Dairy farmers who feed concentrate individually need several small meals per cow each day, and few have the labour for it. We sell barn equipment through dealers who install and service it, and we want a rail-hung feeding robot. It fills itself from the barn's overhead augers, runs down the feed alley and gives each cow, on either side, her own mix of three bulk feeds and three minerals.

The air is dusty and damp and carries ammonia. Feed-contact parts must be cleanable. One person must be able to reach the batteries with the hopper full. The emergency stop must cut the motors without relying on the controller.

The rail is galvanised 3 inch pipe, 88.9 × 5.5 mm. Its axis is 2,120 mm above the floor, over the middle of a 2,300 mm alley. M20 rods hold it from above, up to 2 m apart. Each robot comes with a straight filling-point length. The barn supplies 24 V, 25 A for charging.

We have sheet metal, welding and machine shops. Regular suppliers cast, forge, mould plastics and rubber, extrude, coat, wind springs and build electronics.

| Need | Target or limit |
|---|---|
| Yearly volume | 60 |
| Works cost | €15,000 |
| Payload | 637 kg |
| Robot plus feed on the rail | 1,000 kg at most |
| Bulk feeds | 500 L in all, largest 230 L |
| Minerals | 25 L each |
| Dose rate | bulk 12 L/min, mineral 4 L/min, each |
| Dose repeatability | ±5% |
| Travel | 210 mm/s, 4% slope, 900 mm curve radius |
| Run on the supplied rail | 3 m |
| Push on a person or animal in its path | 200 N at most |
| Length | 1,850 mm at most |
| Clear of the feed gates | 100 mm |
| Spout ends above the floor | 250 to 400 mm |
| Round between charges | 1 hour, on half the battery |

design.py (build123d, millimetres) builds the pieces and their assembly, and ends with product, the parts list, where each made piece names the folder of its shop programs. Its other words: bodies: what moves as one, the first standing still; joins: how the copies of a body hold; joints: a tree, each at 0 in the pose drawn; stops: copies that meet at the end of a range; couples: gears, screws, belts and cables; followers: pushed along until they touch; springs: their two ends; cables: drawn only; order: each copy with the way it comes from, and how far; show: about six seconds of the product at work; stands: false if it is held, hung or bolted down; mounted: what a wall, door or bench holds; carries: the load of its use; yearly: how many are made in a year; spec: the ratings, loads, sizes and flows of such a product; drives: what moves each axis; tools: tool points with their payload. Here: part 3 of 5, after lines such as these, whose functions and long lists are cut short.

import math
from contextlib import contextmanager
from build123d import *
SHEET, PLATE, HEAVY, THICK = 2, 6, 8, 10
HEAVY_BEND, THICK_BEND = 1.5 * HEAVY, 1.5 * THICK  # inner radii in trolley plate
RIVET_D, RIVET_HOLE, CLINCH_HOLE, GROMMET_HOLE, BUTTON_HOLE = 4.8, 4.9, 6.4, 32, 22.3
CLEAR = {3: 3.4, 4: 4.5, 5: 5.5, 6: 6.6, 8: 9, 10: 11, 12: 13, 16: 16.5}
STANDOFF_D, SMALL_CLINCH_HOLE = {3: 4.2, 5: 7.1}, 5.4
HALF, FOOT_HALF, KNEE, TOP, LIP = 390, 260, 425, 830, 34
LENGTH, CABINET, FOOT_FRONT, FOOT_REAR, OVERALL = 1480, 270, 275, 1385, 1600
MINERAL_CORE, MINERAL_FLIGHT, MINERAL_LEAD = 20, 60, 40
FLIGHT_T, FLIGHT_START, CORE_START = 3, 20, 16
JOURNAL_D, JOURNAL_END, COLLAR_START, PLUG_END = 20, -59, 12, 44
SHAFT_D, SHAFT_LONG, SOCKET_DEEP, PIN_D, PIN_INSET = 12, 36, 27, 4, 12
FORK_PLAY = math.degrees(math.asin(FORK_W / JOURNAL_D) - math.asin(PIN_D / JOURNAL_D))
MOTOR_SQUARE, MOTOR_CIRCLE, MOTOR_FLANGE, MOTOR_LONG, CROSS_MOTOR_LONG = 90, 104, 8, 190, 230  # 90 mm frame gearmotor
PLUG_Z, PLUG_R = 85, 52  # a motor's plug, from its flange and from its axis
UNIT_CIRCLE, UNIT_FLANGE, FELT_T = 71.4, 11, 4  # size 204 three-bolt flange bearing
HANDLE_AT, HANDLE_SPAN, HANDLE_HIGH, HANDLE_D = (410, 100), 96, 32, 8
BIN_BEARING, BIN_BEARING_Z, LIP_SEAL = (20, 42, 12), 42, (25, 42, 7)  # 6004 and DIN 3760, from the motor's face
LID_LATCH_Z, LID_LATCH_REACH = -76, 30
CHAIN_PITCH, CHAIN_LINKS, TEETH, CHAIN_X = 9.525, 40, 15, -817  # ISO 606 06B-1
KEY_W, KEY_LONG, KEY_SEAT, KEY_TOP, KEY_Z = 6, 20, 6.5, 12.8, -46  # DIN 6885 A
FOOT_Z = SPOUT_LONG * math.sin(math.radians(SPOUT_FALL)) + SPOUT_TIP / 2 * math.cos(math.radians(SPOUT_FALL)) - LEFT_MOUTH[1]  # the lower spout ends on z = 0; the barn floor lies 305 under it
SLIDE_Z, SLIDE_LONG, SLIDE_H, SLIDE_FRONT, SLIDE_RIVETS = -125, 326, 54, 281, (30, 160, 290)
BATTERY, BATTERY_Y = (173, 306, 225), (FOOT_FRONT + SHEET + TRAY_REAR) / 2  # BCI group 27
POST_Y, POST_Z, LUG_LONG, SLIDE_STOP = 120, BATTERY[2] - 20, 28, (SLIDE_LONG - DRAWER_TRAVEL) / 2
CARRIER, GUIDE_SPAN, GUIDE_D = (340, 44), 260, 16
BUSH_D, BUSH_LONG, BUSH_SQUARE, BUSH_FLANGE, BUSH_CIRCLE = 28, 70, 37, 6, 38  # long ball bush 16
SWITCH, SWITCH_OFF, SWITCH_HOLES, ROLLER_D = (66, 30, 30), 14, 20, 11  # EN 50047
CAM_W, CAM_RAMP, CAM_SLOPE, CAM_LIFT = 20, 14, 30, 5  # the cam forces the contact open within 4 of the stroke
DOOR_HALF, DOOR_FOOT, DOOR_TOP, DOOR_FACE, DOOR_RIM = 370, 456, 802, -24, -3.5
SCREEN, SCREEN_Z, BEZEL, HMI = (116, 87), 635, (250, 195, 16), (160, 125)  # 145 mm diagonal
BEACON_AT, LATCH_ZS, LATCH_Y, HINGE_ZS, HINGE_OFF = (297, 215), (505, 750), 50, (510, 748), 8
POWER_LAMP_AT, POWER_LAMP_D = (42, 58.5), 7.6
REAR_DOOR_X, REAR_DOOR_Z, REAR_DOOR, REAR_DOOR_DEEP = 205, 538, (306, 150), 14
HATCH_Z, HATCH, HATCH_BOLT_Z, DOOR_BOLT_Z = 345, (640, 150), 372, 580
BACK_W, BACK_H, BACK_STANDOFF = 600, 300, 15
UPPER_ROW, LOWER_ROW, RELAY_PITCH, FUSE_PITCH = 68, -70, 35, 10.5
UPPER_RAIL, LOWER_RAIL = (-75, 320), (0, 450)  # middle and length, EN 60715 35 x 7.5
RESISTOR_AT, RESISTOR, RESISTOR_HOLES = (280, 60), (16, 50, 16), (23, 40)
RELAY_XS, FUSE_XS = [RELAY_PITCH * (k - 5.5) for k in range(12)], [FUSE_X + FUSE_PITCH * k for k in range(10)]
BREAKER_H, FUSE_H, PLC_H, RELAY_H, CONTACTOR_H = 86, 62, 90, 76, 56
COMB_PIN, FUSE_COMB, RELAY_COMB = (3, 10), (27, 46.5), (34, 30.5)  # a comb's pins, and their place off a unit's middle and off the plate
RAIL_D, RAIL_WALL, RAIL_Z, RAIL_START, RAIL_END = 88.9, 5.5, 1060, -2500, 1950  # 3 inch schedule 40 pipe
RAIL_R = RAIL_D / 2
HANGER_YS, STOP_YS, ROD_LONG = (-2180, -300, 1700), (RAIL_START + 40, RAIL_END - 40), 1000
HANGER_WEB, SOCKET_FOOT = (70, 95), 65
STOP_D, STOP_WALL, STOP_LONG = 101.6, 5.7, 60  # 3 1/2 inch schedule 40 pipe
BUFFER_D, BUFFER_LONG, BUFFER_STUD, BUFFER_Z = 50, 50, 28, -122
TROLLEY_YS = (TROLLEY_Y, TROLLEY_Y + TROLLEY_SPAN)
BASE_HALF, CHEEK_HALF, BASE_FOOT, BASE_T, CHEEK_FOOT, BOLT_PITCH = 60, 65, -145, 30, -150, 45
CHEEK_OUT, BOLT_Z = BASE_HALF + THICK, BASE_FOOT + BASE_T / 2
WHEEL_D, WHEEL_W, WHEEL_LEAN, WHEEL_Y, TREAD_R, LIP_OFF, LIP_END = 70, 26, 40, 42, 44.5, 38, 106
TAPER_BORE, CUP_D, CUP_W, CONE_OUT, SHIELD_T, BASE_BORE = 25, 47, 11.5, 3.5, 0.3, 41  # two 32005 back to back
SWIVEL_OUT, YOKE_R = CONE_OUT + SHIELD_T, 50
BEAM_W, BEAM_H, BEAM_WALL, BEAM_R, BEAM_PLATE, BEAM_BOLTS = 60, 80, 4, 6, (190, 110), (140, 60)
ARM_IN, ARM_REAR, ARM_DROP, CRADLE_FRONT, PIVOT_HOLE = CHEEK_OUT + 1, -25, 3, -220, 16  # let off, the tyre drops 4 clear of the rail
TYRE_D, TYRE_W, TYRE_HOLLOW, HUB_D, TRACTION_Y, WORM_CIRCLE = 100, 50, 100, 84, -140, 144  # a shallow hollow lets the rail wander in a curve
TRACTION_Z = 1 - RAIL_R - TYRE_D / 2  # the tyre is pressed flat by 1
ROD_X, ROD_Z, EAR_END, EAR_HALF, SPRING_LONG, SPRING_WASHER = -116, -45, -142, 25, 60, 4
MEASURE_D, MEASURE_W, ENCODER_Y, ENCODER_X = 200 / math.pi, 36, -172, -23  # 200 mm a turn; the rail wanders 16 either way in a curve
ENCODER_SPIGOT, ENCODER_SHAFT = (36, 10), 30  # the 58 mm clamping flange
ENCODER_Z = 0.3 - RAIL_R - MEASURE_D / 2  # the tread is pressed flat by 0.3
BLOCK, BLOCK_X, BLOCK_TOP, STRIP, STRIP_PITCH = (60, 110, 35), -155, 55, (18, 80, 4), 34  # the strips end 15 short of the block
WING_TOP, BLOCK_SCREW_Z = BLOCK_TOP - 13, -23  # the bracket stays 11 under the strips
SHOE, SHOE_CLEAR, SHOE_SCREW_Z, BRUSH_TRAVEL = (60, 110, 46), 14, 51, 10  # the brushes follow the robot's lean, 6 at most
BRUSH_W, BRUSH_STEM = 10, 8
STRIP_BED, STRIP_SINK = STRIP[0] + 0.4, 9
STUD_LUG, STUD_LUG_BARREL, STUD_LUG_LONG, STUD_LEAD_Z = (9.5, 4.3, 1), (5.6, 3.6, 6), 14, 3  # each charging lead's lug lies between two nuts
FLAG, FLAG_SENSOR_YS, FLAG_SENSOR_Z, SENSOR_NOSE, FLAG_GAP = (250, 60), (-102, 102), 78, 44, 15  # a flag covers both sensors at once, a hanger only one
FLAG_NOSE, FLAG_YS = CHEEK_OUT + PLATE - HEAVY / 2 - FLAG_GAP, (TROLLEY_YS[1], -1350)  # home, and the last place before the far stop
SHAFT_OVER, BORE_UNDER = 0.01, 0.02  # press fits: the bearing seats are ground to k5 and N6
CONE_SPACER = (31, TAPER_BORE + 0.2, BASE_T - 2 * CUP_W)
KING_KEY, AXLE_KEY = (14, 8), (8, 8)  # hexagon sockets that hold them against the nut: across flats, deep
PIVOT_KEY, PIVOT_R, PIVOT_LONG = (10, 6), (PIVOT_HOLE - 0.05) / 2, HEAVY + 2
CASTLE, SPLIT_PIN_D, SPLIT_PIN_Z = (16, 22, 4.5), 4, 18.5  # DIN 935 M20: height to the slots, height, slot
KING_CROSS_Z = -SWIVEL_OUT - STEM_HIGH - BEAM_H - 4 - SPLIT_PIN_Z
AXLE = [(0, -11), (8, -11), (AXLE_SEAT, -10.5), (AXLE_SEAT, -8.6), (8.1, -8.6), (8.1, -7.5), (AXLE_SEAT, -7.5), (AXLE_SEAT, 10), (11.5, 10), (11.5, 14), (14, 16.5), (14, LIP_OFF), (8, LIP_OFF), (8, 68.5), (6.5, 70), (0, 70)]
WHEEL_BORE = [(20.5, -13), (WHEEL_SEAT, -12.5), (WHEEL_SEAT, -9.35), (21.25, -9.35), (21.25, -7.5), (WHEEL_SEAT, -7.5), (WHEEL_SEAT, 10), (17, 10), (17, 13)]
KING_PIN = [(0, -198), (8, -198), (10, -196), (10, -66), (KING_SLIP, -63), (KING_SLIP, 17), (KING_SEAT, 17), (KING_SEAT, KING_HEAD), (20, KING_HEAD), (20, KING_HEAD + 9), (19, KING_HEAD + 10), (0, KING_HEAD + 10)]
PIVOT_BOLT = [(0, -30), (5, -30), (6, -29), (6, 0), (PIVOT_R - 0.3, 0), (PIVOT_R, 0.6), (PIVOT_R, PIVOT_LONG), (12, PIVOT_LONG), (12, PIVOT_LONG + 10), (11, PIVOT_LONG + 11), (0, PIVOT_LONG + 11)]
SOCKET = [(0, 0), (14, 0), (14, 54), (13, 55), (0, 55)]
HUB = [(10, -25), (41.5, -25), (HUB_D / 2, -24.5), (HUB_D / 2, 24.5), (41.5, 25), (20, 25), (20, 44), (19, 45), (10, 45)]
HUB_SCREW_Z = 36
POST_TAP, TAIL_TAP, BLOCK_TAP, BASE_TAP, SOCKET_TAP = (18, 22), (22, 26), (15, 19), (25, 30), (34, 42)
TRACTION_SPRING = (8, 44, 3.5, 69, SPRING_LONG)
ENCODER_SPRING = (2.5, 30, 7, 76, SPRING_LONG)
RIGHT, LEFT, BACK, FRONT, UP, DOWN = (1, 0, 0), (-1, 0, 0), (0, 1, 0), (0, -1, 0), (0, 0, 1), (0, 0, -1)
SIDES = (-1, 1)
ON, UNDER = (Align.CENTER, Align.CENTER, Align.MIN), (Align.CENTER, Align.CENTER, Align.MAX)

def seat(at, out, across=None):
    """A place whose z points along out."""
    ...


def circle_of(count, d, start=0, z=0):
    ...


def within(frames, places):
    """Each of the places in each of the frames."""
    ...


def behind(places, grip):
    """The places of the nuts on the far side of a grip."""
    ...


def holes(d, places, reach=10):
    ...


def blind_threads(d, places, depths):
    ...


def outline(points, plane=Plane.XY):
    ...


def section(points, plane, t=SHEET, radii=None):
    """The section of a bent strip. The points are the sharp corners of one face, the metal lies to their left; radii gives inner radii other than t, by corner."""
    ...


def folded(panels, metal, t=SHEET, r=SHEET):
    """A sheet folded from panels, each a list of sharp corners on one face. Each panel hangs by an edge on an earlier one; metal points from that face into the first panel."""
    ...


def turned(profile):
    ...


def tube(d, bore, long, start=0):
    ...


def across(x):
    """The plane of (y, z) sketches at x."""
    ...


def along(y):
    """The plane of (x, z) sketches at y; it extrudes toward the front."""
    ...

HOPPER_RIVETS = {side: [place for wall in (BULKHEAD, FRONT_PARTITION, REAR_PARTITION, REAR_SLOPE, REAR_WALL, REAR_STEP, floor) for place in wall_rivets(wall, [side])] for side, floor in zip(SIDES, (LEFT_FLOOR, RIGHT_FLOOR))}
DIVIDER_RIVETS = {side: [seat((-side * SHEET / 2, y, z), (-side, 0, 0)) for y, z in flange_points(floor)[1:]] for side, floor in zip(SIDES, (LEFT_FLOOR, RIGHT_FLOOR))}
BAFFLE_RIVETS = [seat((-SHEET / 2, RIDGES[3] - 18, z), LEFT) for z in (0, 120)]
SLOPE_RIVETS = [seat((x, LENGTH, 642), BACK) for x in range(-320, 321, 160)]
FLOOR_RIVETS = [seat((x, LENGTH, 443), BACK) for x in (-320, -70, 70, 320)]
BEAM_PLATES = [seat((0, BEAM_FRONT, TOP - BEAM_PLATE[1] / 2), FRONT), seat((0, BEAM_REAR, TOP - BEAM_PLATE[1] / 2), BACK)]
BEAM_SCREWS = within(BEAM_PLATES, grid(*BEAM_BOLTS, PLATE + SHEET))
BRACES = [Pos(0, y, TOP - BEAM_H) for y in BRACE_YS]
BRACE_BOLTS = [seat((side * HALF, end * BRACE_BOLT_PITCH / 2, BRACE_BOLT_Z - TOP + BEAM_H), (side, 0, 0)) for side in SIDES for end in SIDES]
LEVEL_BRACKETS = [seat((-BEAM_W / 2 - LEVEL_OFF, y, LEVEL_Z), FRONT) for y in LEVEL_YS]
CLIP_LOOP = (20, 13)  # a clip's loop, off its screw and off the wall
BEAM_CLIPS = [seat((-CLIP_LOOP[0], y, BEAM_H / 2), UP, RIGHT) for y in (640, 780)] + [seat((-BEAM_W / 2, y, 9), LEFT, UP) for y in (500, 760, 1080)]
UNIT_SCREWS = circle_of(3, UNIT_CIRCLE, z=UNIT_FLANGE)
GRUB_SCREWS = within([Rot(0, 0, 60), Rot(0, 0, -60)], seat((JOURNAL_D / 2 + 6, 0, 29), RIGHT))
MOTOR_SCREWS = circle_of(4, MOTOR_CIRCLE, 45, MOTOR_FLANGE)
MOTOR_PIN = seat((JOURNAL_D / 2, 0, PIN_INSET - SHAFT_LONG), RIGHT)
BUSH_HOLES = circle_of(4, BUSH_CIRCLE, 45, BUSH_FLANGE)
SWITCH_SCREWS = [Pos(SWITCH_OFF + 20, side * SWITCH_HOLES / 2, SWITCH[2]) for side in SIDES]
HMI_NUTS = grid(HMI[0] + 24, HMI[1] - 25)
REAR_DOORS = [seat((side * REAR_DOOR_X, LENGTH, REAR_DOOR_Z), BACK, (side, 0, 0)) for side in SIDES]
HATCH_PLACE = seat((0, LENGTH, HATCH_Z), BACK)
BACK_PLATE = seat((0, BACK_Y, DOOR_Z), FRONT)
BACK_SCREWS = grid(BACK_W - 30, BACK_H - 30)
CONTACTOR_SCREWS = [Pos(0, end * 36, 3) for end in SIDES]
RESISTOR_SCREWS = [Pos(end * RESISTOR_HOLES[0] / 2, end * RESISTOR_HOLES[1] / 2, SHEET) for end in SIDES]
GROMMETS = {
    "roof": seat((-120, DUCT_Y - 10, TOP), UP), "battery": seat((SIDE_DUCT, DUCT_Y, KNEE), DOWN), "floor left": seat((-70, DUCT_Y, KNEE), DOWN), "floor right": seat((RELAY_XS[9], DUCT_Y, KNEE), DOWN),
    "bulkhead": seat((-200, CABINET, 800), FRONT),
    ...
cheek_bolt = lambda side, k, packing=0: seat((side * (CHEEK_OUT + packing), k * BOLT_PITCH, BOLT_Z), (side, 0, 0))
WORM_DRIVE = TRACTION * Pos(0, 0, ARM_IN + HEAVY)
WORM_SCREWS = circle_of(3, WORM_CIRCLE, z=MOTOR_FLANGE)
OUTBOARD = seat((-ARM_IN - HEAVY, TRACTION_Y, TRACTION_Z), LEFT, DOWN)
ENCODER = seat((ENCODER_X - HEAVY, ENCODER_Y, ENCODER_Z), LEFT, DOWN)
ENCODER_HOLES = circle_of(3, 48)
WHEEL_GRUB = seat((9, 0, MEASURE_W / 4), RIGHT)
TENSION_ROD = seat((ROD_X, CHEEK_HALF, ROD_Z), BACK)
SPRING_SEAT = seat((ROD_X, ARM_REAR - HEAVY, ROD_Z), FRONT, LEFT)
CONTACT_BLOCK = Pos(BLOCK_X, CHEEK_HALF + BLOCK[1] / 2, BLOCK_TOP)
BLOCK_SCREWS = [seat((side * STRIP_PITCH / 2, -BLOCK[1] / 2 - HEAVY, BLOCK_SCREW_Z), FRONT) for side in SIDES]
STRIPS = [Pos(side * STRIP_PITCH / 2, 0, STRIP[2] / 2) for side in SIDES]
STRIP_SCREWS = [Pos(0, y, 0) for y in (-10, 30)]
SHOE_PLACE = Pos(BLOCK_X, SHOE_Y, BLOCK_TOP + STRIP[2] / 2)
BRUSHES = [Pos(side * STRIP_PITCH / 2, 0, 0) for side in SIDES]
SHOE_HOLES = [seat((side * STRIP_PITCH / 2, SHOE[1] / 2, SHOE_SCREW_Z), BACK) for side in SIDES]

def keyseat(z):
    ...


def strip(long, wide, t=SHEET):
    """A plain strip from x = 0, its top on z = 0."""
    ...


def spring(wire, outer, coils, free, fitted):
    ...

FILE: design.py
def tread(d, wide, hollow=TREAD_R):
    """The ends and the middle of a tread that is hollowed to the rail, as (radius, z)."""
    rim = d / 2 + hollow - math.sqrt(hollow**2 - (wide / 2) ** 2)
    return (rim, wide / 2), (d / 2, 0), (rim, -wide / 2)


def make_carrying_wheel():
    arc = tread(WHEEL_D, WHEEL_W)
    with BuildPart() as wheel:
        with BuildSketch(Plane.XZ):
            with BuildLine():
                ThreePointArc(*arc)
                Polyline(arc[2], *WHEEL_BORE, arc[0])
            make_face()
        revolve(axis=Axis.Z)
    return wheel.part


def keyed(profile, key):
    """A turned piece with a hexagon socket in its upper end, drilled a little deeper for the broach's chips."""
    flats, deep = key
    with BuildPart() as piece:
        revolve(outline(profile, Plane.XZ), Axis.Z)
        with Locations(seat((0, 0, profile[-1][1]), DOWN, RIGHT)):
            add(hexagon(flats, deep), mode=Mode.SUBTRACT)
            Cylinder(flats / 2 - 0.1, deep + 2, align=ON, mode=Mode.SUBTRACT)
    return piece.part


def make_wheel_axle():
    return keyed(AXLE, AXLE_KEY)


def make_king_pin():
    """Two cross holes let the castle nut be pinned at every 30 degrees."""
    with BuildPart() as pin:
        add(keyed(KING_PIN, KING_KEY))
        holes(SPLIT_PIN_D, [seat((0, 0, KING_CROSS_Z), way) for way in (RIGHT, BACK)], 15)
    return pin.part


def make_pivot_bolt():
    """A shoulder screw whose thread reaches through the cheek, deep into the base; tightened to 70 N m"""
    return keyed(PIVOT_BOLT, PIVOT_KEY)


def make_cone_spacer():
    """Ground to length, it sets the two tapered bearings, whatever the nut's torque."""
    return tube(*CONE_SPACER)


def make_drive_arm():
    low = TRACTION_Z - WORM_CIRCLE / 2 - 14
    with BuildPart() as arm:
        extrude(outline([(ARM_REAR, CHEEK_FOOT), (ARM_REAR, BOLT_Z + 20), (-CHEEK_HALF, ROD_Z), (CRADLE_FRONT, ROD_Z), (CRADLE_FRONT, CHEEK_FOOT), (TRACTION_Y - 15, low), (TRACTION_Y + 15, low)], across(ARM_IN)), HEAVY)
        holes(PIVOT_HOLE, [cheek_bolt(1, -1)])
        holes(50.4, [WORM_DRIVE])
        holes(8, within(WORM_DRIVE, WORM_SCREWS), 20)
    return arm.part


def sprung_arm(front):
    """The panels of an arm on a trolley's left: its flat, with the outline's front corners given, and the ear that the spring presses."""
    top, low = ROD_Z + EAR_HALF, ROD_Z - EAR_HALF
    flat = [(ARM_REAR, top), (ARM_REAR, low), (ARM_REAR - 26, low), (ARM_REAR - 26, low - 12), (ARM_REAR, BOLT_Z + 20), (ARM_REAR, CHEEK_FOOT), *front, (-70, top)]
    ear = [(x, ARM_REAR, z) for x, z in ((-ARM_IN, top), (-ARM_IN, low), (EAR_END, low), (EAR_END, top))]
    return [[(-ARM_IN, y, z) for y, z in flat], ear]


def make_spring_arm():
    with BuildPart() as arm:
        add(folded(sprung_arm([(CRADLE_FRONT, CHEEK_FOOT), (CRADLE_FRONT, ROD_Z), (-110, ROD_Z)]), LEFT, HEAVY, HEAVY_BEND))
        holes(PIVOT_HOLE, [cheek_bolt(-1, -1)])
        holes(18, [SPRING_SEAT])
        holes(JOURNAL_D + 4, [OUTBOARD])
        holes(8, within(OUTBOARD, UNIT_SCREWS), 20)
    return arm.part


def make_cradle_tie():
    return strip(90, 2 * ARM_IN, HEAVY)


def make_encoder_arm():
    first, top, low = -84, ENCODER_Z + 29, ENCODER_Z - 36
    second, end = first - ARM_IN - ENCODER_X, ENCODER_Y - 34
    panels = sprung_arm([(-70, CHEEK_FOOT), (first, low - 14), (first, top + 10)])
    panels.append([(-ARM_IN, first, low), (-ARM_IN, first, top), (ENCODER_X, second, top), (ENCODER_X, second, low)])
    panels.append([(ENCODER_X, second, low), (ENCODER_X, second, top), (ENCODER_X, end, top), (ENCODER_X, end, low)])
    with BuildPart() as arm:
        add(folded(panels, LEFT, HEAVY, HEAVY_BEND))
        holes(PIVOT_HOLE, [cheek_bolt(-1, -1)])
        holes(18, [SPRING_SEAT])
        holes(ENCODER_SPIGOT[0] + 0.3, [ENCODER])
        holes(CLEAR[4], within(ENCODER, ENCODER_HOLES))
    return arm.part


def tension_bracket(wing):
    """Anchors the spring's rod; its front edge stops the arm when the spring is let off. The wing carries the charging contacts."""
    drop, top, low = math.radians(ARM_DROP), ROD_Z + EAR_HALF, ROD_Z - EAR_HALF - 25
    stop = -BOLT_PITCH + (ARM_REAR + BOLT_PITCH) * math.cos(drop) + (BOLT_Z - CHEEK_FOOT) * math.sin(drop)
    flat = [(CHEEK_HALF, top), (CHEEK_HALF, low), (CHEEK_HALF - 26, low), (CHEEK_HALF - 26, low - 12), (CHEEK_HALF, low - 12), (CHEEK_HALF, CHEEK_FOOT), (stop, CHEEK_FOOT), (stop, BOLT_Z + 20), (20, top)]
    out, inner = BLOCK_X - BLOCK[0] / 2, BLOCK_X + BLOCK[0] / 2
    ear = [(-CHEEK_OUT, top), (-CHEEK_OUT, low), *([(out, low), (out, WING_TOP), (inner, WING_TOP), (inner, top)] if wing else [(EAR_END, low), (EAR_END, top)])]
    with BuildPart() as bracket:
        add(folded([[(-CHEEK_OUT, y, z) for y, z in flat], [(x, CHEEK_HALF, z) for x, z in ear]], LEFT, HEAVY, HEAVY_BEND))
        holes(CLEAR[12], [cheek_bolt(-1, 0), cheek_bolt(-1, 1)])
        holes(12.5, [TENSION_ROD])
        if wing:
            holes(CLEAR[6], within(CONTACT_BLOCK, BLOCK_SCREWS))
    return bracket.part


def make_traction_bracket():
    return tension_bracket(True)


def make_encoder_bracket():
    return tension_bracket(False)


def make_traction_spring():
    return spring(*TRACTION_SPRING)


def make_encoder_spring():
    return spring(*ENCODER_SPRING)


def make_traction_hub():
    with BuildPart() as hub:
        revolve(outline(HUB, Plane.XZ), Axis.Z)
        Box(KEY_TOP, KEY_W, 100, align=(Align.MIN, Align.CENTER, Align.CENTER), mode=Mode.SUBTRACT)
        holes(8, [seat((-15, 0, HUB_SCREW_Z), LEFT)])
    return hub.part


def make_traction_tyre():
    arc = tread(TYRE_D, TYRE_W - 6, TYRE_HOLLOW)
    with BuildPart() as tyre:
        with BuildSketch(Plane.XZ):
            with BuildLine():
                ThreePointArc(*arc)
                Polyline(arc[2], (HUB_D / 2, arc[2][1]), (HUB_D / 2, arc[0][1]), arc[0])
            make_face()
        revolve(axis=Axis.Z)
    return tyre.part


def make_contact_block():
    with BuildPart() as block:
        Box(*BLOCK, align=UNDER)
        with BuildSketch():
            with GridLocations(STRIP_PITCH, 0, 2, 1):
                SlotCenterToCenter(STRIP[1], STRIP_BED, rotation=90)
        extrude(amount=-STRIP[2] / 2, mode=Mode.SUBTRACT)
        holes(CLEAR[4], within(STRIPS, STRIP_SCREWS), BLOCK[2] + STRIP[2])
        blind_threads(6, within(BLOCK_SCREWS, Pos(0, 0, -HEAVY)), BLOCK_TAP)
    return block.part


def make_contact_strip():
    with BuildPart() as contact:
        Box(*STRIP, align=UNDER)
        with Locations(*STRIP_SCREWS):
            CounterSinkHole(CLEAR[4] / 2, STRIP_SINK / 2, counter_sink_angle=90)
    return contact.part

def make_sensor_bracket():
    """A horn at each end of the trolley keeps the two sensors out of each other's field."""
    y, top = FLAG_SENSOR_YS[1], FLAG_SENSOR_Z + 26
    half = [(CHEEK_HALF, CHEEK_FOOT), (y + 26, 40), (y + 26, top), (y - 26, top), (y - 26, -20), (BOLT_PITCH - 10, BOLT_Z + 20)]
    with BuildPart() as bracket:
        extrude(outline(half + [(-v, z) for v, z in half[::-1]], across(CHEEK_OUT)), PLATE)
        holes(CLEAR[12], [cheek_bolt(1, k) for k in (-1, 0, 1)])
        holes(30.5, [seat((CHEEK_OUT, v, FLAG_SENSOR_Z), RIGHT) for v in FLAG_SENSOR_YS])
    return bracket.part


# ======== Rail


def make_rail():
    with BuildPart() as rail:
        with BuildSketch(along(RAIL_END)):
            Circle(RAIL_R)
            Circle(RAIL_R - RAIL_WALL, mode=Mode.SUBTRACT)
        extrude(amount=RAIL_END - RAIL_START)
        holes(CLEAR[12], [seat((0, y, 0), RIGHT) for y in STOP_YS], RAIL_D)
    return rail.part


def make_hanger_socket():
    with BuildPart() as socket:
        revolve(outline(SOCKET, Plane.XZ), Axis.Z)
        blind_threads(20, [Pos(0, 0, SOCKET[-1][1])], SOCKET_TAP)
    return socket.part


def make_hanger_web():
    with BuildPart() as web:
        with BuildSketch(Plane.YZ):
            Rectangle(*HANGER_WEB, align=(Align.CENTER, Align.MIN))
            with Locations((0, SOCKET_FOOT)):
                Rectangle(2 * SOCKET[1][0] + 0.4, HANGER_WEB[1], align=(Align.CENTER, Align.MIN), mode=Mode.SUBTRACT)
        extrude(amount=HEAVY / 2, both=True)
    return web.part


def make_stop_sleeve():
    """Slips over the rail, so that its cross bolt is in double shear."""
    with BuildPart() as sleeve:
        add(tube(STOP_D, STOP_D - 2 * STOP_WALL, STOP_LONG, -STOP_LONG / 2))
        holes(CLEAR[12], [seat((0, 0, 0), RIGHT)], STOP_D)
    return sleeve.part


def make_stop_plate():
    half = [(26, BUFFER_Z - 28), (50, -50), (50, -20)]
    with BuildPart() as plate:
        with BuildSketch():
            add(outline(half + [(-x, y) for x, y in half[::-1]]))
            Circle(STOP_D / 2, mode=Mode.SUBTRACT)
        extrude(amount=THICK / 2, both=True)
        holes(CLEAR[10], [Pos(0, BUFFER_Z)])
    return plate.part


def make_rail_flag():
    return strip(FLAG[1], FLAG[0], HEAVY)


def make_shoe_arm():
    """Stands on the rail's crown and reaches over the wheels."""
    out, inner, screws = BLOCK_X - 28, BLOCK_X + 28, SHOE_PLACE.position.Z + SHOE_SCREW_Z
    with BuildPart() as arm:
        with BuildSketch(Plane.XZ):
            add(outline([(5, 40), (5, 145), (out, 145), (out, screws - 12), (inner, screws - 12), (inner, 120), (-20, 120), (-5, 60), (-5, 40)]))
            Circle(RAIL_R, mode=Mode.SUBTRACT)
        extrude(amount=-THICK)
        holes(CLEAR[6], [seat((BLOCK_X + side * STRIP_PITCH / 2, 0, screws), BACK) for side in SIDES], 15)
    return arm.part


# ======== Bought units, to their catalogue sizes


def gearmotor(long, plug):
    """A brushed motor behind an in-line spur gearbox. The flange seats on z = 0 and the shaft points down."""
    with BuildPart() as case:
        with BuildSketch():
            RectangleRounded(MOTOR_SQUARE, MOTOR_SQUARE, 8)
        extrude(amount=MOTOR_FLANGE)
        revolve(outline([(6.05, -4), (18, -4), (18, 0), (44, 0), (44, 56), (40, 60), (40, long - 30), (42, long - 30), (42, long - 8), (32, long), (0, long), (0, 20), (6.05, 20)], Plane.XZ), Axis.Z)
        with Locations(seat((0, 0, long - 42), BACK)):  # brush caps
            Cylinder(12, 98)
        with Locations(seat((0, 0, PLUG_Z), plug)):
            Cylinder(9, PLUG_R, align=ON)
        holes(CLEAR[6], MOTOR_SCREWS)
        holes(SHAFT_D + 0.1, [Pos()], 20)
    return case.part


def gearmotor_shaft():
    with BuildPart() as shaft:
        revolve(outline([(0, -SHAFT_LONG), (5.5, -SHAFT_LONG), (5.98, 0.5 - SHAFT_LONG), (5.98, 20), (0, 20)], Plane.XZ), Axis.Z)
        holes(PIN_D, [MOTOR_PIN], JOURNAL_D)
    return shaft.part


def make_auger_motor():
    return gearmotor(MOTOR_LONG, LEFT)


def make_auger_motor_shaft():
    return gearmotor_shaft()


def make_cross_motor():
    return gearmotor(CROSS_MOTOR_LONG, FRONT)


def make_cross_motor_shaft():
    return gearmotor_shaft()


def three_lobes(circle, lobe, hub):
    with BuildSketch() as flange:
        RegularPolygon(circle / 2 + 2 * lobe, 3)
        fillet(flange.vertices(), lobe)
        Circle(hub / 2)
    return flange.sketch


def make_travel_motor():
    with BuildPart() as case:
        extrude(three_lobes(WORM_CIRCLE, 11, 104), MOTOR_FLANGE)
        revolve(outline([(10.05, -4), (25, -4), (25, 0), (50, 0), (50, 84), (42, 92), (0, 92), (0, 30), (10.05, 30)], Plane.XZ), Axis.Z)
        with Locations(seat((40, 0, 55), BACK)):  # worm, motor and brake
            add(turned([(0, -58), (24, -58), (24, 58), (40, 62), (40, 215), (43, 215), (43, 252), (35, 260), (0, 260)]))
        with Locations(seat((40, PLUG_Z, 55), RIGHT)):
            Cylinder(9, PLUG_R, align=ON)
        holes(CLEAR[8], WORM_SCREWS)
        holes(JOURNAL_D + 0.1, [Pos()], 30)
    return case.part


def make_travel_motor_shaft():
    with BuildPart() as shaft:
        revolve(outline([(0, -194), (9, -194), (9.99, -193), (9.99, 30), (0, 30)], Plane.XZ), Axis.Z)
        keyseat(-ARM_IN - HEAVY)
    return shaft.part


def make_flange_bearing():
    with BuildPart() as housing:
        extrude(three_lobes(UNIT_CIRCLE, 9, 60), UNIT_FLANGE)
        Cylinder(27, 25, align=ON)
        holes(28.3, [Pos()], 30)
        holes(40.5, [Pos()], FELT_T)  # takes the felt seal
        holes(CLEAR[8], UNIT_SCREWS, UNIT_FLANGE)
    return housing.part


def make_flange_bearing_ring():
    with BuildPart() as ring:
        add(tube(28.2, JOURNAL_D, 29, FELT_T))
        holes(6, GRUB_SCREWS)
    return ring.part


def make_wheel_bearing_outer():
    return tube(40, 24.5, 17.5, -7.5)


def make_wheel_bearing_inner():
    return tube(24.4, 17, 17.5, -7.5)


def make_swivel_bearing_outer():
    return turned([(18.8, -CUP_W), (CUP_D / 2, -CUP_W), (CUP_D / 2, 0), (22, 0)])


def make_swivel_bearing_inner():
    return turned([(TAPER_BORE / 2, -CUP_W), (18.75, -CUP_W), (21.95, 0), (17.5, CONE_OUT), (TAPER_BORE / 2, CONE_OUT)])


def make_dust_shield():
    return turned([(12.55, CONE_OUT), (22.7, CONE_OUT), (22.7, 0.05), (22.7 + SHIELD_T, 0.05), (22.7 + SHIELD_T, SWIVEL_OUT), (12.55, SWIVEL_OUT)])


def circlip(d, bore, t, gap):
    with BuildPart() as ring:
        with BuildSketch():
            Circle(d / 2)
            Circle(bore / 2, mode=Mode.SUBTRACT)
            Rectangle(gap, d, align=(Align.CENTER, Align.MAX), mode=Mode.SUBTRACT)
        extrude(amount=t)
    return ring.part


def make_axle_circlip():
    return circlip(20.8, 16.2, 1, 3.3)


def make_wheel_circlip():
    return circlip(42.5, 34.7, 1.75, 7)


def make_bin_bearing_outer():
    return tube(BIN_BEARING[1], 27.1, BIN_BEARING[2])


def make_bin_bearing_inner():
    return tube(27, BIN_BEARING[0], BIN_BEARING[2])


def make_housing_circlip():
    return circlip(44.5, 36.3, 1.75, 7)


def make_journal_circlip():
    return circlip(24.2, 19, 1.2, 3.5)


def make_lip_seal():
    bore, d, wide = LIP_SEAL
    return turned([(bore / 2 + 0.5, 0), (d / 2, 0), (d / 2, wide), (d / 2 - 2, wide), (d / 2 - 2, 2), (bore / 2 + 3, 2), (bore / 2 + 3, wide - 1), (bore / 2, wide - 1), (bore / 2, wide - 2)])


def make_guide_bush():
    with BuildPart() as bush:
        with BuildSketch():
            RectangleRounded(BUSH_SQUARE, BUSH_SQUARE, 5)
        extrude(amount=BUSH_FLANGE)
        Cylinder(BUSH_D / 2, BUSH_LONG, align=ON)
        holes(GUIDE_D + 0.04, [Pos()], BUSH_LONG)
        holes(CLEAR[4], BUSH_HOLES)
    return bush.part


def make_buffer():
    return turned([(0, -BUFFER_STUD), (5, -BUFFER_STUD), (5, 0), (BUFFER_D / 2, 0), (BUFFER_D / 2, BUFFER_LONG - 2), (BUFFER_D / 2 - 2, BUFFER_LONG), (0, BUFFER_LONG)])


def make_key():
    with BuildPart() as key:
        with BuildSketch():
            SlotOverall(KEY_LONG, KEY_W)
        extrude(amount=KEY_W)
    return key.part


def make_cross_pin():
    return tube(PIN_D, PIN_D - 1.6, JOURNAL_D, -JOURNAL_D)


PITCH_R = CHAIN_PITCH / 2 / math.sin(math.pi / TEETH)


def make_sprocket():
    with BuildPart() as sprocket:
        revolve(outline([(10, -2.65), (20, -2.65), (24.8, -1.4), (24.8, 1.4), (20, 2.65), (17, 2.65), (17, 22.35), (10, 22.35)], Plane.XZ), Axis.Z)
        with BuildSketch():
            with PolarLocations(PITCH_R, TEETH):
                Circle(3.25)
                Polygon((-1, 3), (-1, -3), (3, -4.6), (3, 4.6), align=None)
        extrude(amount=3, both=True, mode=Mode.SUBTRACT)
        Box(KEY_TOP, KEY_W, 60, align=(Align.MIN, Align.CENTER, Align.CENTER), mode=Mode.SUBTRACT)
        holes(6, [seat((0, 13, 12.5), BACK)], 5)
    return sprocket.part


def make_chain():
    """Round a sprocket at the origin and one on the y axis."""
    run, wrap = (CHAIN_LINKS - TEETH) / 2, TEETH / 2
    half = [Vector(PITCH_R, k * CHAIN_PITCH) if k < run else Vector(0, run * CHAIN_PITCH) + Vector(PITCH_R, 0).rotate(Axis.Z, 180 * (k - run) / wrap) for k in range(CHAIN_LINKS // 2)]
    with BuildPart() as chain:
        with BuildSketch(Plane.XY.offset(2.9), Plane.XY.offset(-5.4)):
            with Locations((0, run * CHAIN_PITCH / 2)):
                SlotCenterToCenter(run * CHAIN_PITCH, 2 * PITCH_R + 8.2, rotation=90)
                SlotCenterToCenter(run * CHAIN_PITCH, 2 * PITCH_R - 8.2, rotation=90, mode=Mode.SUBTRACT)
        extrude(amount=2.5)
        with Locations(*half, *(Vector(0, run * CHAIN_PITCH) - p for p in half)):
            Cylinder(3.15, 13.5)
    return chain.part


def make_encoder():
    with BuildPart() as encoder:
        revolve(outline([(5.05, -ENCODER_SPIGOT[1]), (ENCODER_SPIGOT[0] / 2, -ENCODER_SPIGOT[1]), (ENCODER_SPIGOT[0] / 2, 0), (29, 0), (29, 39), (26, 42), (0, 42), (0, 15), (5.05, 15)], Plane.XZ), Axis.Z)
        holes(4, ENCODER_HOLES, 9)
    return encoder.part


def make_encoder_shaft():
    return turned([(0, -ENCODER_SHAFT), (4.5, -ENCODER_SHAFT), (5, 0.5 - ENCODER_SHAFT), (5, 15), (0, 15)])


def make_measuring_wheel():
    with BuildPart() as wheel:
        add(tube(MEASURE_D, 10, MEASURE_W, -MEASURE_W / 2))
        holes(4, [WHEEL_GRUB], 6)
        with Locations(WHEEL_GRUB):
            Cylinder(CLEAR[4] / 2, MEASURE_D / 2, align=ON, mode=Mode.SUBTRACT)
    return wheel.part


def make_tension_lever():
    """A reversible ratchet, which winds its nut on or off in swings of 60 degrees."""
    with BuildPart() as lever:
        with Locations((0, 0, 12)):
            Cylinder(16, 16, align=ON)
        with Locations(seat((8, 0, 20), RIGHT, BACK)):
            add(turned([(0, 0), (7, 0), (7, 86), (11, 94), (11, 104), (6, 110), (0, 110)]))
        holes(20.1, [Pos()], 40)
    return lever.part


def make_tension_nut():
    return turned([(6, 0), (12, 0), (12, 12), (10, 12), (10, 28), (12, 28), (12, 32), (6, 32)])


def make_spring_washer():
    return tube(44, 13.5, SPRING_WASHER)


def barrel_sensor(reach):
    """An M30 x 1.5 barrel with one of its nuts, which seats on z = 0, and an M12 plug on its tail."""
    with BuildPart() as sensor:
        revolve(outline([(0, -reach), (15, -reach), (15, 64 - reach), (7.5, 66 - reach), (7.5, 45), (0, 45)], Plane.XZ), Axis.Z)
        add(hexagon(36, 5))
    return sensor.part


def make_level_sensor():
    return barrel_sensor(SENSOR_NOSE)


def make_flag_sensor():
    return barrel_sensor(FLAG_NOSE)


def make_sensor_nut():
    return nut(30, 36, 5)


BRUSH_HIGH, BRUSH_BACK = 2 * BRUSH_TRAVEL + 2, 10


def make_charging_shoe():
    """An insulating body with a pocket for each pole."""
    with BuildPart() as shoe:
        with Locations((0, 0, SHOE_CLEAR)):
            Box(*SHOE, align=ON)
        with Locations((0, -35, SHOE_CLEAR + SHOE[2])):  # the socket for the wall charger's lead
            Cylinder(11, 20, align=ON)
        with Locations(*BRUSHES):
            Box(BRUSH_W + 0.4, SHOE[1] - 9.6, BRUSH_HIGH + BRUSH_BACK + BRUSH_TRAVEL, align=ON, mode=Mode.SUBTRACT)
        holes(BRUSH_STEM + 0.2, BRUSHES, SHOE_CLEAR + SHOE[2])
        holes(6, SHOE_HOLES, 15)
    return shoe.part


def make_charging_brushes():
    """One pole's ramped brush. Each has its own spring in the shoe, so that both bear when the robot leans"""
    end, neck = SHOE[1] / 2 - 5, SHOE_CLEAR + SHOE[2] + BRUSH_TRAVEL
    with BuildPart() as brush:
        extrude(outline([(-end, BRUSH_HIGH), (-10, 0), (10, 0), (end, BRUSH_HIGH)], across(0)), BRUSH_W / 2, both=True)
        with Locations((0, 0, BRUSH_HIGH)):
            Box(BRUSH_W, 2 * end, BRUSH_BACK, align=ON)
        add(turned([(0, BRUSH_HIGH), (BRUSH_STEM / 2, BRUSH_HIGH), (BRUSH_STEM / 2, neck), (8, neck), (8, neck + 3), (0, neck + 3)]))
    return brush.part


PLUNGER = seat((ROLLER_D / 2 - CAM_LIFT, 0, SWITCH[2] / 2), RIGHT)


def make_bumper_switch():
    with BuildPart() as switch:
        with Locations((SWITCH_OFF, 0, 0)):
            Box(*SWITCH, align=(Align.MIN, Align.CENTER, Align.MIN))
        holes(8.1, [PLUNGER], 28)
        holes(CLEAR[4], SWITCH_SCREWS, SWITCH[2])
    return switch.part


def make_bumper_switch_plunger():
    with BuildPart() as plunger:
        with Locations(PLUNGER):
            Cylinder(ROLLER_D / 2, 4, rotation=(0, 90, 0))
            with Locations((0, 0, -1)):
                Cylinder(4, 23, align=ON)
    return plunger.part


def make_battery():
    with BuildPart() as battery:
        Box(BATTERY[0], BATTERY[1], POST_Z, align=ON)
        fillet(battery.edges().filter_by(Axis.Z), 8)
        chamfer(battery.edges().group_by(Axis.Z)[0], 3)
        Box(BATTERY[0] - 10, 170, BATTERY[2], align=ON)
        with Locations(*[(0, end * POST_Y, POST_Z) for end in SIDES]):
            Cylinder(4, 16, align=ON)
    return battery.part


def make_main_fuse():
    with BuildPart() as fuse:
        Box(22, 22, 22, align=ON)
        holes(8, [Pos()], 18)
    return fuse.part


def make_charging_lug():
    (ring, hole, t), barrel_start = STUD_LUG, STUD_LUG_LONG - STUD_LUG_BARREL[2]
    with BuildPart() as lug:
        with BuildSketch():
            Circle(ring / 2)
            Rectangle(barrel_start + 1, ring / 2, align=(Align.MIN, Align.CENTER))
            Circle(hole / 2, mode=Mode.SUBTRACT)
        extrude(amount=t)
        with Locations(seat((barrel_start, 0, STUD_LEAD_Z), RIGHT)):
            add(tube(*STUD_LUG_BARREL))
    return lug.part


def make_cable_lug():
    with BuildPart() as lug:
        with BuildSketch():
            Circle(8)
            Rectangle(16, 8, align=(Align.MIN, Align.CENTER))
            Circle(4.2, mode=Mode.SUBTRACT)
        extrude(amount=1.5)
        with Locations(seat((12, 0, 4.2), RIGHT)):
            Cylinder(4, LUG_LONG - 12, align=ON)
    return lug.part


def slide_member(half):
    with BuildPart() as member:
        extrude(outline(half + [(-y, z) for y, z in half[::-1]], Plane.YZ), SLIDE_LONG)
    return member.part


def make_drawer_slide():
    with BuildPart() as member:
        add(slide_member([(SLIDE_H / 2, 0), (SLIDE_H / 2, 15), (20, 15), (20, 12.1), (24.1, 12.1), (24.1, 6.9), (20, 6.9), (20, SHEET)]))
        Box(SLIDE_STOP, 6, 11, align=(Align.MIN, Align.CENTER, Align.MIN))
        holes(RIVET_HOLE, [Pos(x, 12) for x in SLIDE_RIVETS], 3)
    return member.part


def make_drawer_slide_runner():
    with BuildPart() as member:
        add(slide_member([(18.5, 19), (18.5, 12), (24, 12), (24, 7), (16.5, 7), (16.5, 17)]))
        with Locations((SLIDE_LONG, 0, 6)):
            Box(SLIDE_STOP, 6, 12, align=(Align.MAX, Align.CENTER, Align.MIN))
        holes(RIVET_HOLE, [Pos(x, -8, 18) for x in SLIDE_RIVETS], 3)
    return member.part


def make_slide_lock_lever():
    with BuildPart() as lever:
        extrude(outline([(0, -18), (0, 18), (-4, 31), (-14, 31), (-14, -31), (-4, -31)], Plane.XY.offset(5)), 12.5)
    return lever.part


def hinge_half(profile):
    with BuildPart() as half:
        revolve(outline(profile, Plane.XZ), Axis.Z)
        with Locations((HINGE_OFF - 1.5, 0, math.copysign(14, profile[0][1]))):  # the weld lug
            Box(3, 4.6, 24)
    return half.part


def make_hinge_pin():
    return hinge_half([(0, -30), (3, -30), (6, -27), (6, 0), (3.5, 0), (3.5, 19), (2.5, 20), (0, 20)])


def make_hinge_socket():
    return hinge_half([(0, 30), (3, 30), (6, 27), (6, 0), (3.55, 0), (3.55, 22), (0, 22)])


def latch_base():
    with BuildPart() as base:
        with Locations((1 - HINGE_OFF, 14, 0)):
            Box(SHEET, 52, 30)
        with Locations((-1, 0, 13.5), (-1, 0, -13.5)):
            Box(14, 12, 3)
        Cylinder(2, 30)
    return base.part


def latch_lever(reach, hook):
    """Reaches round a corner and snaps over what it holds."""
    with BuildPart() as lever:
        extrude(section([(0, 0), (0, -reach), (-hook, -reach), (-hook - 10, -reach - 6)], Plane.XY, 3), 11.8, both=True)
        Cylinder(5, 23.6)
        holes(4.1, [Pos()], 15)
    return lever.part


def make_latch_base():
    return latch_base()


def make_latch_lever():
    return latch_lever(LATCH_Y - DOOR_FACE, 84)


def make_lid_latch_base():
    return latch_base()


def make_lid_latch_lever():
    return latch_lever(LID_LATCH_REACH, 22)


def make_box_handle():
    with BuildPart() as handle:
        with BuildLine(Plane.XZ) as bow:
            FilletPolyline((-HANDLE_SPAN / 2, 0), (-HANDLE_SPAN / 2, HANDLE_HIGH), (HANDLE_SPAN / 2, HANDLE_HIGH), (HANDLE_SPAN / 2, 0), radius=12)
        with BuildSketch():
            with Locations((-HANDLE_SPAN / 2, 0)):
                Circle(HANDLE_D / 2)
        sweep(path=bow.line)
    return handle.part


def make_spring_bolt_case():
    with BuildPart() as case:
        with Locations((-52, 0, 0)):
            Box(96, 22, 12, align=ON)
        holes(8.2, [seat((0, 0, 6), RIGHT)], 94)
        with BuildSketch(Plane.XY.offset(6)):
            with Locations((-50, 0)):
                SlotCenterToCenter(22, 6.2)
        extrude(amount=6, mode=Mode.SUBTRACT)
    return case.part


def make_spring_bolt():
    with BuildPart() as bolt:
        with Locations(seat((-72, 0, 6), RIGHT)):
            add(turned([(0, 0), (4, 0), (4, 85), (2, 88), (0, 88)]))
        with Locations((-39, 0, 6)):
            Cylinder(3, 20, align=ON)
    return bolt.part


def make_spring_bolt_keeper():
    with BuildPart() as keeper:
        with Locations((12, 0, -REAR_DOOR_DEEP)):
            Box(6, 24, REAR_DOOR_DEEP + 14, align=ON)
        holes(8.2, [seat((0, 0, 6), RIGHT)], 20)
    return keeper.part


def make_cable_clip():
    with BuildPart() as clip:
        with BuildSketch(Plane.XZ):
            with Locations(CLIP_LOOP):
                Circle(CLIP_LOOP[1])
                Circle(10, mode=Mode.SUBTRACT)
            with Locations((-6, 0)):
                Rectangle(CLIP_LOOP[0] + 6, SHEET, align=(Align.MIN, Align.MIN))
        extrude(amount=6, both=True)
        holes(CLEAR[4], [Pos()])
    return clip.part


def make_grommet():
    return turned([(12, 3), (19, 3), (19, 0), (GROMMET_HOLE / 2, 0), (GROMMET_HOLE / 2, -SHEET), (17.2, -SHEET), (17.2, -SHEET - 1.5), (15, -SHEET - 4), (12, -SHEET - 4)])


def tube_plug(d, wall):
    r, bore = d / 2, d / 2 - wall + BORE_UNDER
    return turned([(0, 0), (bore - 2, 0), (bore - 2, -12), (bore - 1, -12), (bore, -10), (bore, 0), (r, 0), (r, 2), (r - 1, 3), (0, 3)])


def make_mineral_plug():
    return tube_plug(MINERAL_CORE, SHEET)


def make_rail_plug():
    return tube_plug(RAIL_D, RAIL_WALL)


def panel_unit(head):
    """A unit for a 22.3 hole (IEC 60947-5-1): its head, its threaded barrel and its terminals."""
    return turned([(0, -42), (9.5, -42), (9.5, -14), (11, -14), (11, 0), *head])


def make_stop_button():
    return panel_unit([(15, 0), (15, 11), (9.1, 11), (9.1, 3), (0, 3)])


def make_stop_button_head():
    with BuildPart() as head:
        revolve(outline([(0, 8), (9, 8), (9, 20), (22, 20), (22, 36), (0, 36)], Plane.XZ), Axis.Z)
        fillet(head.edges().filter_by(GeomType.CIRCLE).sort_by(Axis.Z)[-1], 9)
    return head.part


def make_selector():
    with BuildPart() as selector:
        add(panel_unit([(15, 0), (15, 7.5), (13.5, 9), (0, 9)]))
        Box(8, 26, 24, align=ON)
    return selector.part


def make_buzzer():
    return panel_unit([(14, 0), (14, 12), (12, 14), (0, 14)])


def make_beacon():
    return panel_unit([(34, 0), (34, 30), (32, 32), (31, 112), (26, 124), (14, 131), (0, 132)])


def make_fill_transmitter():
    return panel_unit([(14, 0), (14, 10), (9, 18), (0, 20)])


def make_battery_meter():
    with BuildPart() as meter:
        add(panel_unit([(0, 0)]))
        Box(74, 64, 8, align=ON)
        with Locations((0, -21, 0)):
            Box(74, 22, 14, align=ON)
    return meter.part


def make_battery_meter_dial():
    with BuildPart() as dial:
        with Locations((0, 11, 8)):
            Box(74, 42, 6, align=ON)
    return dial.part


def make_panel_nut():
    return nut(22, 27, 5)


def make_touchscreen():
    with BuildPart() as case:
        with Locations((0, 0, 12)):
            Box(*HMI, 52, align=UNDER)
        with Locations((0, 0, -SHEET)):
            Box(HMI[0] + 40, HMI[1], 3, align=UNDER)
        with Locations(POWER_LAMP_AT):
            Cylinder(POWER_LAMP_D / 2, BEZEL[2] + 1, align=ON)
        holes(CLEAR[5], HMI_NUTS)
    return case.part


def make_touchscreen_glass():
    with BuildPart() as glass:
        with Locations((0, 0, 12)):
            Box(SCREEN[0] + 10, SCREEN[1] + 14, 2, align=ON)
    return glass.part


def hat_rail(long):
    half = [(13.5, 0), (13.5, 6.5), (17.5, 6.5), (17.5, 7.5), (12.5, 7.5), (12.5, 1)]
    with BuildPart() as rail:
        extrude(outline(half + [(-y, z) for y, z in half[::-1]], Plane.YZ), long / 2, both=True)
        holes(CLEAR[4], [Pos(end * (long / 2 - 7), 0) for end in SIDES])
    return rail.part


def make_upper_din_rail():
    return hat_rail(UPPER_RAIL[1])


def make_lower_din_rail():
    return hat_rail(LOWER_RAIL[1])


def rail_module(*tiers, comb_at=None):
    """A unit that clips on the top-hat rail, in tiers of (wide, high, deep)."""
    with BuildPart() as module:
        for wide, high, deep in tiers:
            with Locations((0, 0, 4.5)):
                Box(wide, high, deep, align=ON)
        extrude(outline([(side * y, z) for side in SIDES for y, z in [(16.9, 4), (16.9, 6.5), (17.5, 6.5), (17.5, 7.5)][::side]], Plane.YZ), tiers[0][0], both=True, mode=Mode.SUBTRACT)
        if comb_at:
            holes(COMB_PIN[0] - BORE_UNDER, [Pos(0, side * comb_at[0], comb_at[1]) for side in SIDES], COMB_PIN[1] + 1)
    return module.part


def make_breaker():
    return rail_module((35, BREAKER_H, 48), (35, 45, 70), (30, 8, 82))


def make_fuse_holder():
    return rail_module((FUSE_PITCH - 0.5, FUSE_H, 42), (FUSE_PITCH - 2, 46, 60), comb_at=FUSE_COMB)


def make_controller():
    return rail_module((150, PLC_H, 55), (122, 84, 70), (150, 42, 85))


def make_relay():
    return rail_module((31, RELAY_H, 26), (24, 30, 64), comb_at=RELAY_COMB)


def comb(poles, pitch):
    """An insulated busbar whose pins plug into a row of units, the first at the origin."""
    with BuildPart() as bar:
        with Locations(((poles - 1) * pitch / 2, 0, 0)):
            Box((poles - 1) * pitch + 8, 5, 6, align=ON)
            with GridLocations(pitch, 0, poles, 1):
                Cylinder(COMB_PIN[0] / 2, COMB_PIN[1], align=UNDER)
    return bar.part


def make_drive_comb():
    return comb(8, FUSE_PITCH)


def make_charging_comb():
    return comb(2, FUSE_PITCH)


def make_return_comb():
    return comb(len(RELAY_XS), RELAY_PITCH)


def duct(long):
    with BuildPart() as channel:
        Box(long, 25, 40, align=ON)
        with Locations((0, 0, 20)):
            Box(long, 22, 37, mode=Mode.SUBTRACT)
            with GridLocations(RELAY_PITCH / 2, 0, int(long / RELAY_PITCH) * 2 - 1, 1):
                Box(9, 30, 28, mode=Mode.SUBTRACT)
    return channel.part


def make_long_duct():
    return duct(470)


def make_short_duct():
    return duct(256)


def make_contactor():
    with BuildPart() as contactor:
        Box(46, 84, 3, align=ON)
        Box(46, CONTACTOR_H, 62, align=ON)
        holes(CLEAR[4], CONTACTOR_SCREWS)
    return contactor.part


def make_brake_resistor():
    with BuildPart() as resistor:
        Box(*RESISTOR, align=ON)
        with Locations(*RESISTOR_SCREWS):
            Box(8, 10, SHEET, align=UNDER)
        with Locations(seat((0, 0, RESISTOR[2] / 2), BACK)):  # its two solder lugs
            Cylinder(1.5, RESISTOR[1] + 20)
        holes(CLEAR[3], RESISTOR_SCREWS)
    return resistor.part


def make_speed_knob():
    """A potentiometer that is built into its knob."""
    return turned([(0, -16), (4, -16), (4, -10), (5, -10), (5, 0), (11, 0), (10, 18), (0, 18)])


def make_knob_nut():
    return nut(10, 14, 3)


# ======== Standard fasteners

ACROSS_FLATS = {8: 13, 10: 16, 12: 18, 16: 24, 20: 30}
BOLT_HEAD = {8: 5.3, 10: 6.4, 12: 7.5}
NUT_HIGH = {8: 6.8, 10: 8.4, 12: 10.8, 16: 14.8, 20: 18}
SCREW_HEAD = {("ISO4762", 4): (7, 4, 3), ("ISO4762", 6): (10, 6, 5), ("ISO4762", 8): (13, 8, 6), ("ISO7380", 5): (9.5, 2.75, 3), ("ISO7380", 8): (14, 4.4, 5), ("ISO7045", 3): (5.6, 2.4, 2), ("ISO7045", 4): (8, 3.1, 2.5)}


def hexagon(flats, high):
    with BuildPart() as prism:
        with BuildSketch():
            RegularPolygon(flats / 2, 6, major_radius=False)
        extrude(amount=high)
    return prism.part


def nut(d, flats, high, insert=0):
    with BuildPart() as piece:
        add(hexagon(flats, high))
        Cylinder(0.44 * flats, high + insert, align=ON)
        holes(d, [Pos()], high + insert)
    return piece.part


def locknut(d):
    return nut(d, ACROSS_FLATS[d], NUT_HIGH[d], 0.3 * d)


def make_castle_nut():
    solid, high, slot = CASTLE
    with BuildPart() as castle:
        add(nut(20, ACROSS_FLATS[20], solid, high - solid))
        with Locations(*circle_of(3, 0, z=solid)):
            Box(40, slot, high, align=ON, mode=Mode.SUBTRACT)
    return castle.part


def make_split_pin():
    """As set: it lies along z, with its eye at one end and its legs opened at the other."""
    wire, half = SPLIT_PIN_D - 0.3, 0.44 * ACROSS_FLATS[20]
    with BuildPart() as pin:
        Cylinder(wire / 2, 2 * half + 2)
        with Locations(seat((0, 0, half + 3.5), RIGHT)):
            add(tube(2 * wire, wire, SPLIT_PIN_D, -SPLIT_PIN_D / 2))
        with Locations((0, 0, -half)):
            Box(SPLIT_PIN_D, 20, wire / 2, align=UNDER)
    return pin.part


def screw(standard, d, long):
    shank = [(0, -long), (0.4 * d, -long), (d / 2, 0.1 * d - long)]
    with BuildPart() as piece:
        if standard == "ISO4017":
            revolve(outline([*shank, (d / 2, 0), (0, 0)], Plane.XZ), Axis.Z)
            add(hexagon(ACROSS_FLATS[d], BOLT_HEAD[d]))
        else:
            head, high, key = SCREW_HEAD.get((standard, d), (d, 0, d / 2))
            crown = {"ISO4026": [(d / 2, 0)], "ISO10642": [(d / 2, -0.62 * d), (1.12 * d, 0)], "ISO4762": [(d / 2, 0), (head / 2, 0), (head / 2, high)]}
            revolve(outline([*shank, *crown.get(standard, [(d / 2, 0), (head / 2, 0), (head / 2, 0.3 * high), (0.27 * head, high)]), (0, high)], Plane.XZ), Axis.Z)
            with Locations((0, 0, high - 0.35 * d)):
                add(hexagon(key, d), mode=Mode.SUBTRACT)
    return piece.part


def rivet(grip):
    """A blind rivet as set."""
    return turned([(0, 2), (2.5, 1.8), (5, 0.7), (5, 0), (RIVET_D / 2, 0), (RIVET_D / 2, -grip), (3.5, -grip - 0.2), (2.6, -grip - RIVET_D), (0, -grip - RIVET_D)])


def clinch_nut(d, hole, body, high=2):
    return turned([(d / 2, -0.9), (hole / 2, -0.9), (hole / 2, 0), (body / 2, 0), (body / 2, high), (d / 2, high)])


def make_clinch_nut():
    return clinch_nut(5, CLINCH_HOLE, 8.7)


def make_small_clinch_nut():
    return clinch_nut(4, SMALL_CLINCH_HOLE, 7.9)


# ======== How it goes together: each copy's place, body, joins and step

COPIES, BODIES, JOINS, STEPS, JOINTS = {}, {"rail": []}, [], [[]], []
BODY, RAIL = Pos(0, 0, FOOT_Z), Pos(0, 0, FOOT_Z + RAIL_Z)
TROLLEYS = [RAIL * Pos(0, y, 0) for y in TROLLEY_YS]


def listed(vector):
    return [round(v, 6) for v in vector]


def fit(piece, places, body="hopper", way=1, travel=60, frame=BODY, onward=(), **joins):
    """Puts a piece, or the parts of a unit given as {piece: body}, in each place. It comes from way: a direction, or 1 or -1 for its own z; onward lists further moves out. Gives the copies' names."""
    parts, names, steps = piece if isinstance(piece, dict) else {piece: body}, [], {}
    for k, place in enumerate(within(frame, places)):
        source = listed(Plane(place).z_dir * way if isinstance(way, int) else way)
        move = {"path": [[travel * v for v in source], *map(list, onward)]} if onward else {"from": source, "travel": travel}
        for part, owner in parts.items():
            COPIES.setdefault(part, []).append(place)
            names.append(f"{part}-{len(COPIES[part])}")
            BODIES.setdefault(owner, []).append(names[-1])
            steps.setdefault((k * (len(parts) > 1), *source), {"put": [], **move})["put"].append(names[-1])
        JOINS.extend([names[-len(parts)], other, how] for how, others in joins.items() for other in others)
    STEPS[-1].extend(steps.values())
    return names


@contextmanager
def aside(name, way, travel=100, **more):
    """What is fitted inside this block is built on the bench and then put in as one."""
    STEPS.append([])
    yield
    group = {"group": name, "steps": STEPS.pop()}
    STEPS[-1] += [group, {"put": ["@" + name], "from": listed(way), "travel": travel, **more}]


def joint(name, kind, on, place, moves=None, frame=BODY, **more):
    """A joint along the z of a place; it moves the body of its own name unless another is given."""
    plane = Plane(frame * place)
    JOINTS.append({"name": name, "type": kind, "on": on, "moves": moves or name, "at": listed(plane.origin), "axis": listed(plane.z_dir), **more})
    return JOINTS[-1]


HERE = Pos()


def fit_grommets(wall, *names):
    fit("Grommet", [GROMMETS[name] for name in names], travel=20, snap=wall)


def fit_clinch_nuts(screws, sheet, body="hopper"):
    """In the inner of two sheets."""
    fit("Clinch nut", behind(screws, 2 * SHEET), body, travel=15, press=sheet)

def fit_hopper():
    fit("Left wall", HERE, way=LEFT)
    with aside("mineral bins", RIGHT, 800):
        fit("Divider", HERE)
        fit("Baffle", HERE, way=RIGHT)
        fit("Rivet", BAFFLE_RIVETS)
        for side, floor in ((1, "Right mineral floor"), (-1, "Left mineral floor")):
            fit(floor, HERE, way=(side, 0, 0))
            fit("Rivet", DIVIDER_RIVETS[side])
    for wall in ("Rear slope", "Rear partition", "Front partition"):
        fit(wall, HERE, way=FRONT, travel=1500)
    with aside("bulkhead", RIGHT, 800):
        bulkhead = fit("Bulkhead", HERE)
        fit("Panel standoff", within(BACK_PLATE * Pos(0, 0, -BACK_STANDOFF - SHEET), BACK_SCREWS), way=-1, press=bulkhead)
        fit_grommets(bulkhead, "bulkhead")
    fit("Rear step", HERE, way=BACK, travel=250)
    rear = fit("Rear wall", HERE, way=BACK, travel=250)
    fit("Right wall", HERE, way=RIGHT, travel=150)
    fit("Rivet", HOPPER_RIVETS[-1] + HOPPER_RIVETS[1] + SLOPE_RIVETS + FLOOR_RIVETS)
    with aside("beam", UP, 250):
        middle = Pos(0, 0, TOP - BEAM_H / 2)
        beam = fit("Beam", middle)
        fit("Beam plate", BEAM_PLATES, weld=beam)
        fit("Beam brace", BRACES, way=DOWN, travel=100, weld=beam)
        fit("Stem", [Pos(0, y, TOP) for y in TROLLEY_YS], travel=100, weld=beam)
        fit("Level bracket", LEVEL_BRACKETS, way=LEFT, weld=beam)
        fit("Level sensor", within(LEVEL_BRACKETS, Pos(0, 0, PLATE)))
        fit("Sensor nut", behind(LEVEL_BRACKETS, 0))
        fit("Cable clip", within(middle, BEAM_CLIPS))
        fit("Pan screw M4x8", within(within(middle, BEAM_CLIPS), Pos(0, 0, SHEET)))
    for place in behind(BEAM_SCREWS, PLATE + SHEET):
        fit("Locknut M10", place, way=RIGHT if place.position.X > 0 else LEFT, travel=30)
    fit("Bolt M10x25", BEAM_SCREWS)
    fit("Bolt M8x16", within(BRACES, BRACE_BOLTS))
    fit("Locknut M8", behind(within(BRACES, BRACE_BOLTS), 2 * SHEET), travel=30)
    return rear


def fit_hinges(places, toward_wall, door, leaf, wall):
    for place in places:
        fit("Hinge socket", place, door, way=BACK, weld=leaf)
        fit("Hinge pin", seat(place.position, Plane(place).z_dir, toward_wall), way=-1, travel=25, weld=wall)


def fit_spring_bolt(name, place, door, leaf, wall):
    case, bolt = fit({"Spring bolt case": door, "Spring bolt": name}, place, weld=leaf)
    keeper = fit("Spring bolt keeper", place, way=Plane(place).x_dir, weld=wall)
    joint(name, "slide", door, place * seat((0, 0, 6), LEFT), range=[0, BOLT_THROW], holds_by=[case, bolt])
    return [bolt, *keeper]


def fit_rear_doors(wall):
    for side, place, door in zip(SIDES, REAR_DOORS, ("left mineral door", "right mineral door")):
        hinges = [seat((side * (REAR_DOOR_X - REAR_DOOR[0] / 2 - HINGE_OFF), LENGTH + HINGE_OFF, REAR_DOOR_Z + z), UP, (side, 0, 0)) for z in (38, -62)]
        leaf = fit("Mineral door", place, door)
        fit_hinges(hinges, FRONT, door, leaf, wall)
        swing = joint(door, "hinge", "hopper", seat(hinges[0].position, (0, 0, side)), range=[0, MINERAL_DOOR_SWING], after={door + " bolt": BOLT_THROW}, lifts_off=True)
        swing["holds_by"] = fit_spring_bolt(door + " bolt", place * Pos(REAR_DOOR[0] / 2, side * (REAR_DOOR_Z - DOOR_BOLT_Z), REAR_DOOR_DEEP), door, leaf, wall)
    hinges = [seat((side * 220, LENGTH + HINGE_OFF, HATCH_Z - HATCH[1] / 2 - HINGE_OFF), (side, 0, 0), UP) for side in SIDES]
    leaf = fit("Hatch", HATCH_PLACE, "hatch")
    fit_hinges(hinges, FRONT, "hatch", leaf, wall)
    hatch = joint("hatch", "hinge", "hopper", hinges[0], range=[0, HATCH_SWING], after={"left hatch bolt": BOLT_THROW, "right hatch bolt": BOLT_THROW})
    for side, name in zip(SIDES, hatch["after"]):
        hatch["holds_by"] = fit_spring_bolt(name, seat((side * HATCH[0] / 2, LENGTH + REAR_DOOR_DEEP, HATCH_BOLT_Z), BACK, (side, 0, 0)), "hatch", leaf, wall)


MINERAL_DOOR_SWING, HATCH_SWING, DOOR_SWING, LATCH_SWING, BOLT_THROW = 172, 85, 153, 100, 22
AUGER_NAMES = ["front auger", "middle auger", "rear auger", "left mineral auger", "right mineral auger", "side auger"]


def weld_auger(place, body, journal, core, spiral, core_start=CORE_START, flight_start=FLIGHT_START):
    shaft = fit(journal, place, body)
    pipe = fit(core, place * Pos(0, 0, core_start), body, weld=shaft)
    fit(spiral, place * Pos(0, 0, flight_start), body, travel=1400, weld=pipe)
    return shaft, pipe


def fit_auger_motor(name, place):
    """The pin is driven into the shaft on the bench. It lies on the fork's driven flanks."""
    turn = Rot(0, 0, FORK_PLAY)
    with aside(name + " motor", Plane(place).z_dir, 260):
        output = fit({"Auger motor": "hopper", "Auger motor shaft": name}, place)[1:]
        COPIES["Auger motor shaft"][-1] *= turn
        fit("Cross pin", place * turn * MOTOR_PIN, name, press=output)
    fit("Cap screw M6x14", within(place, MOTOR_SCREWS), travel=230)
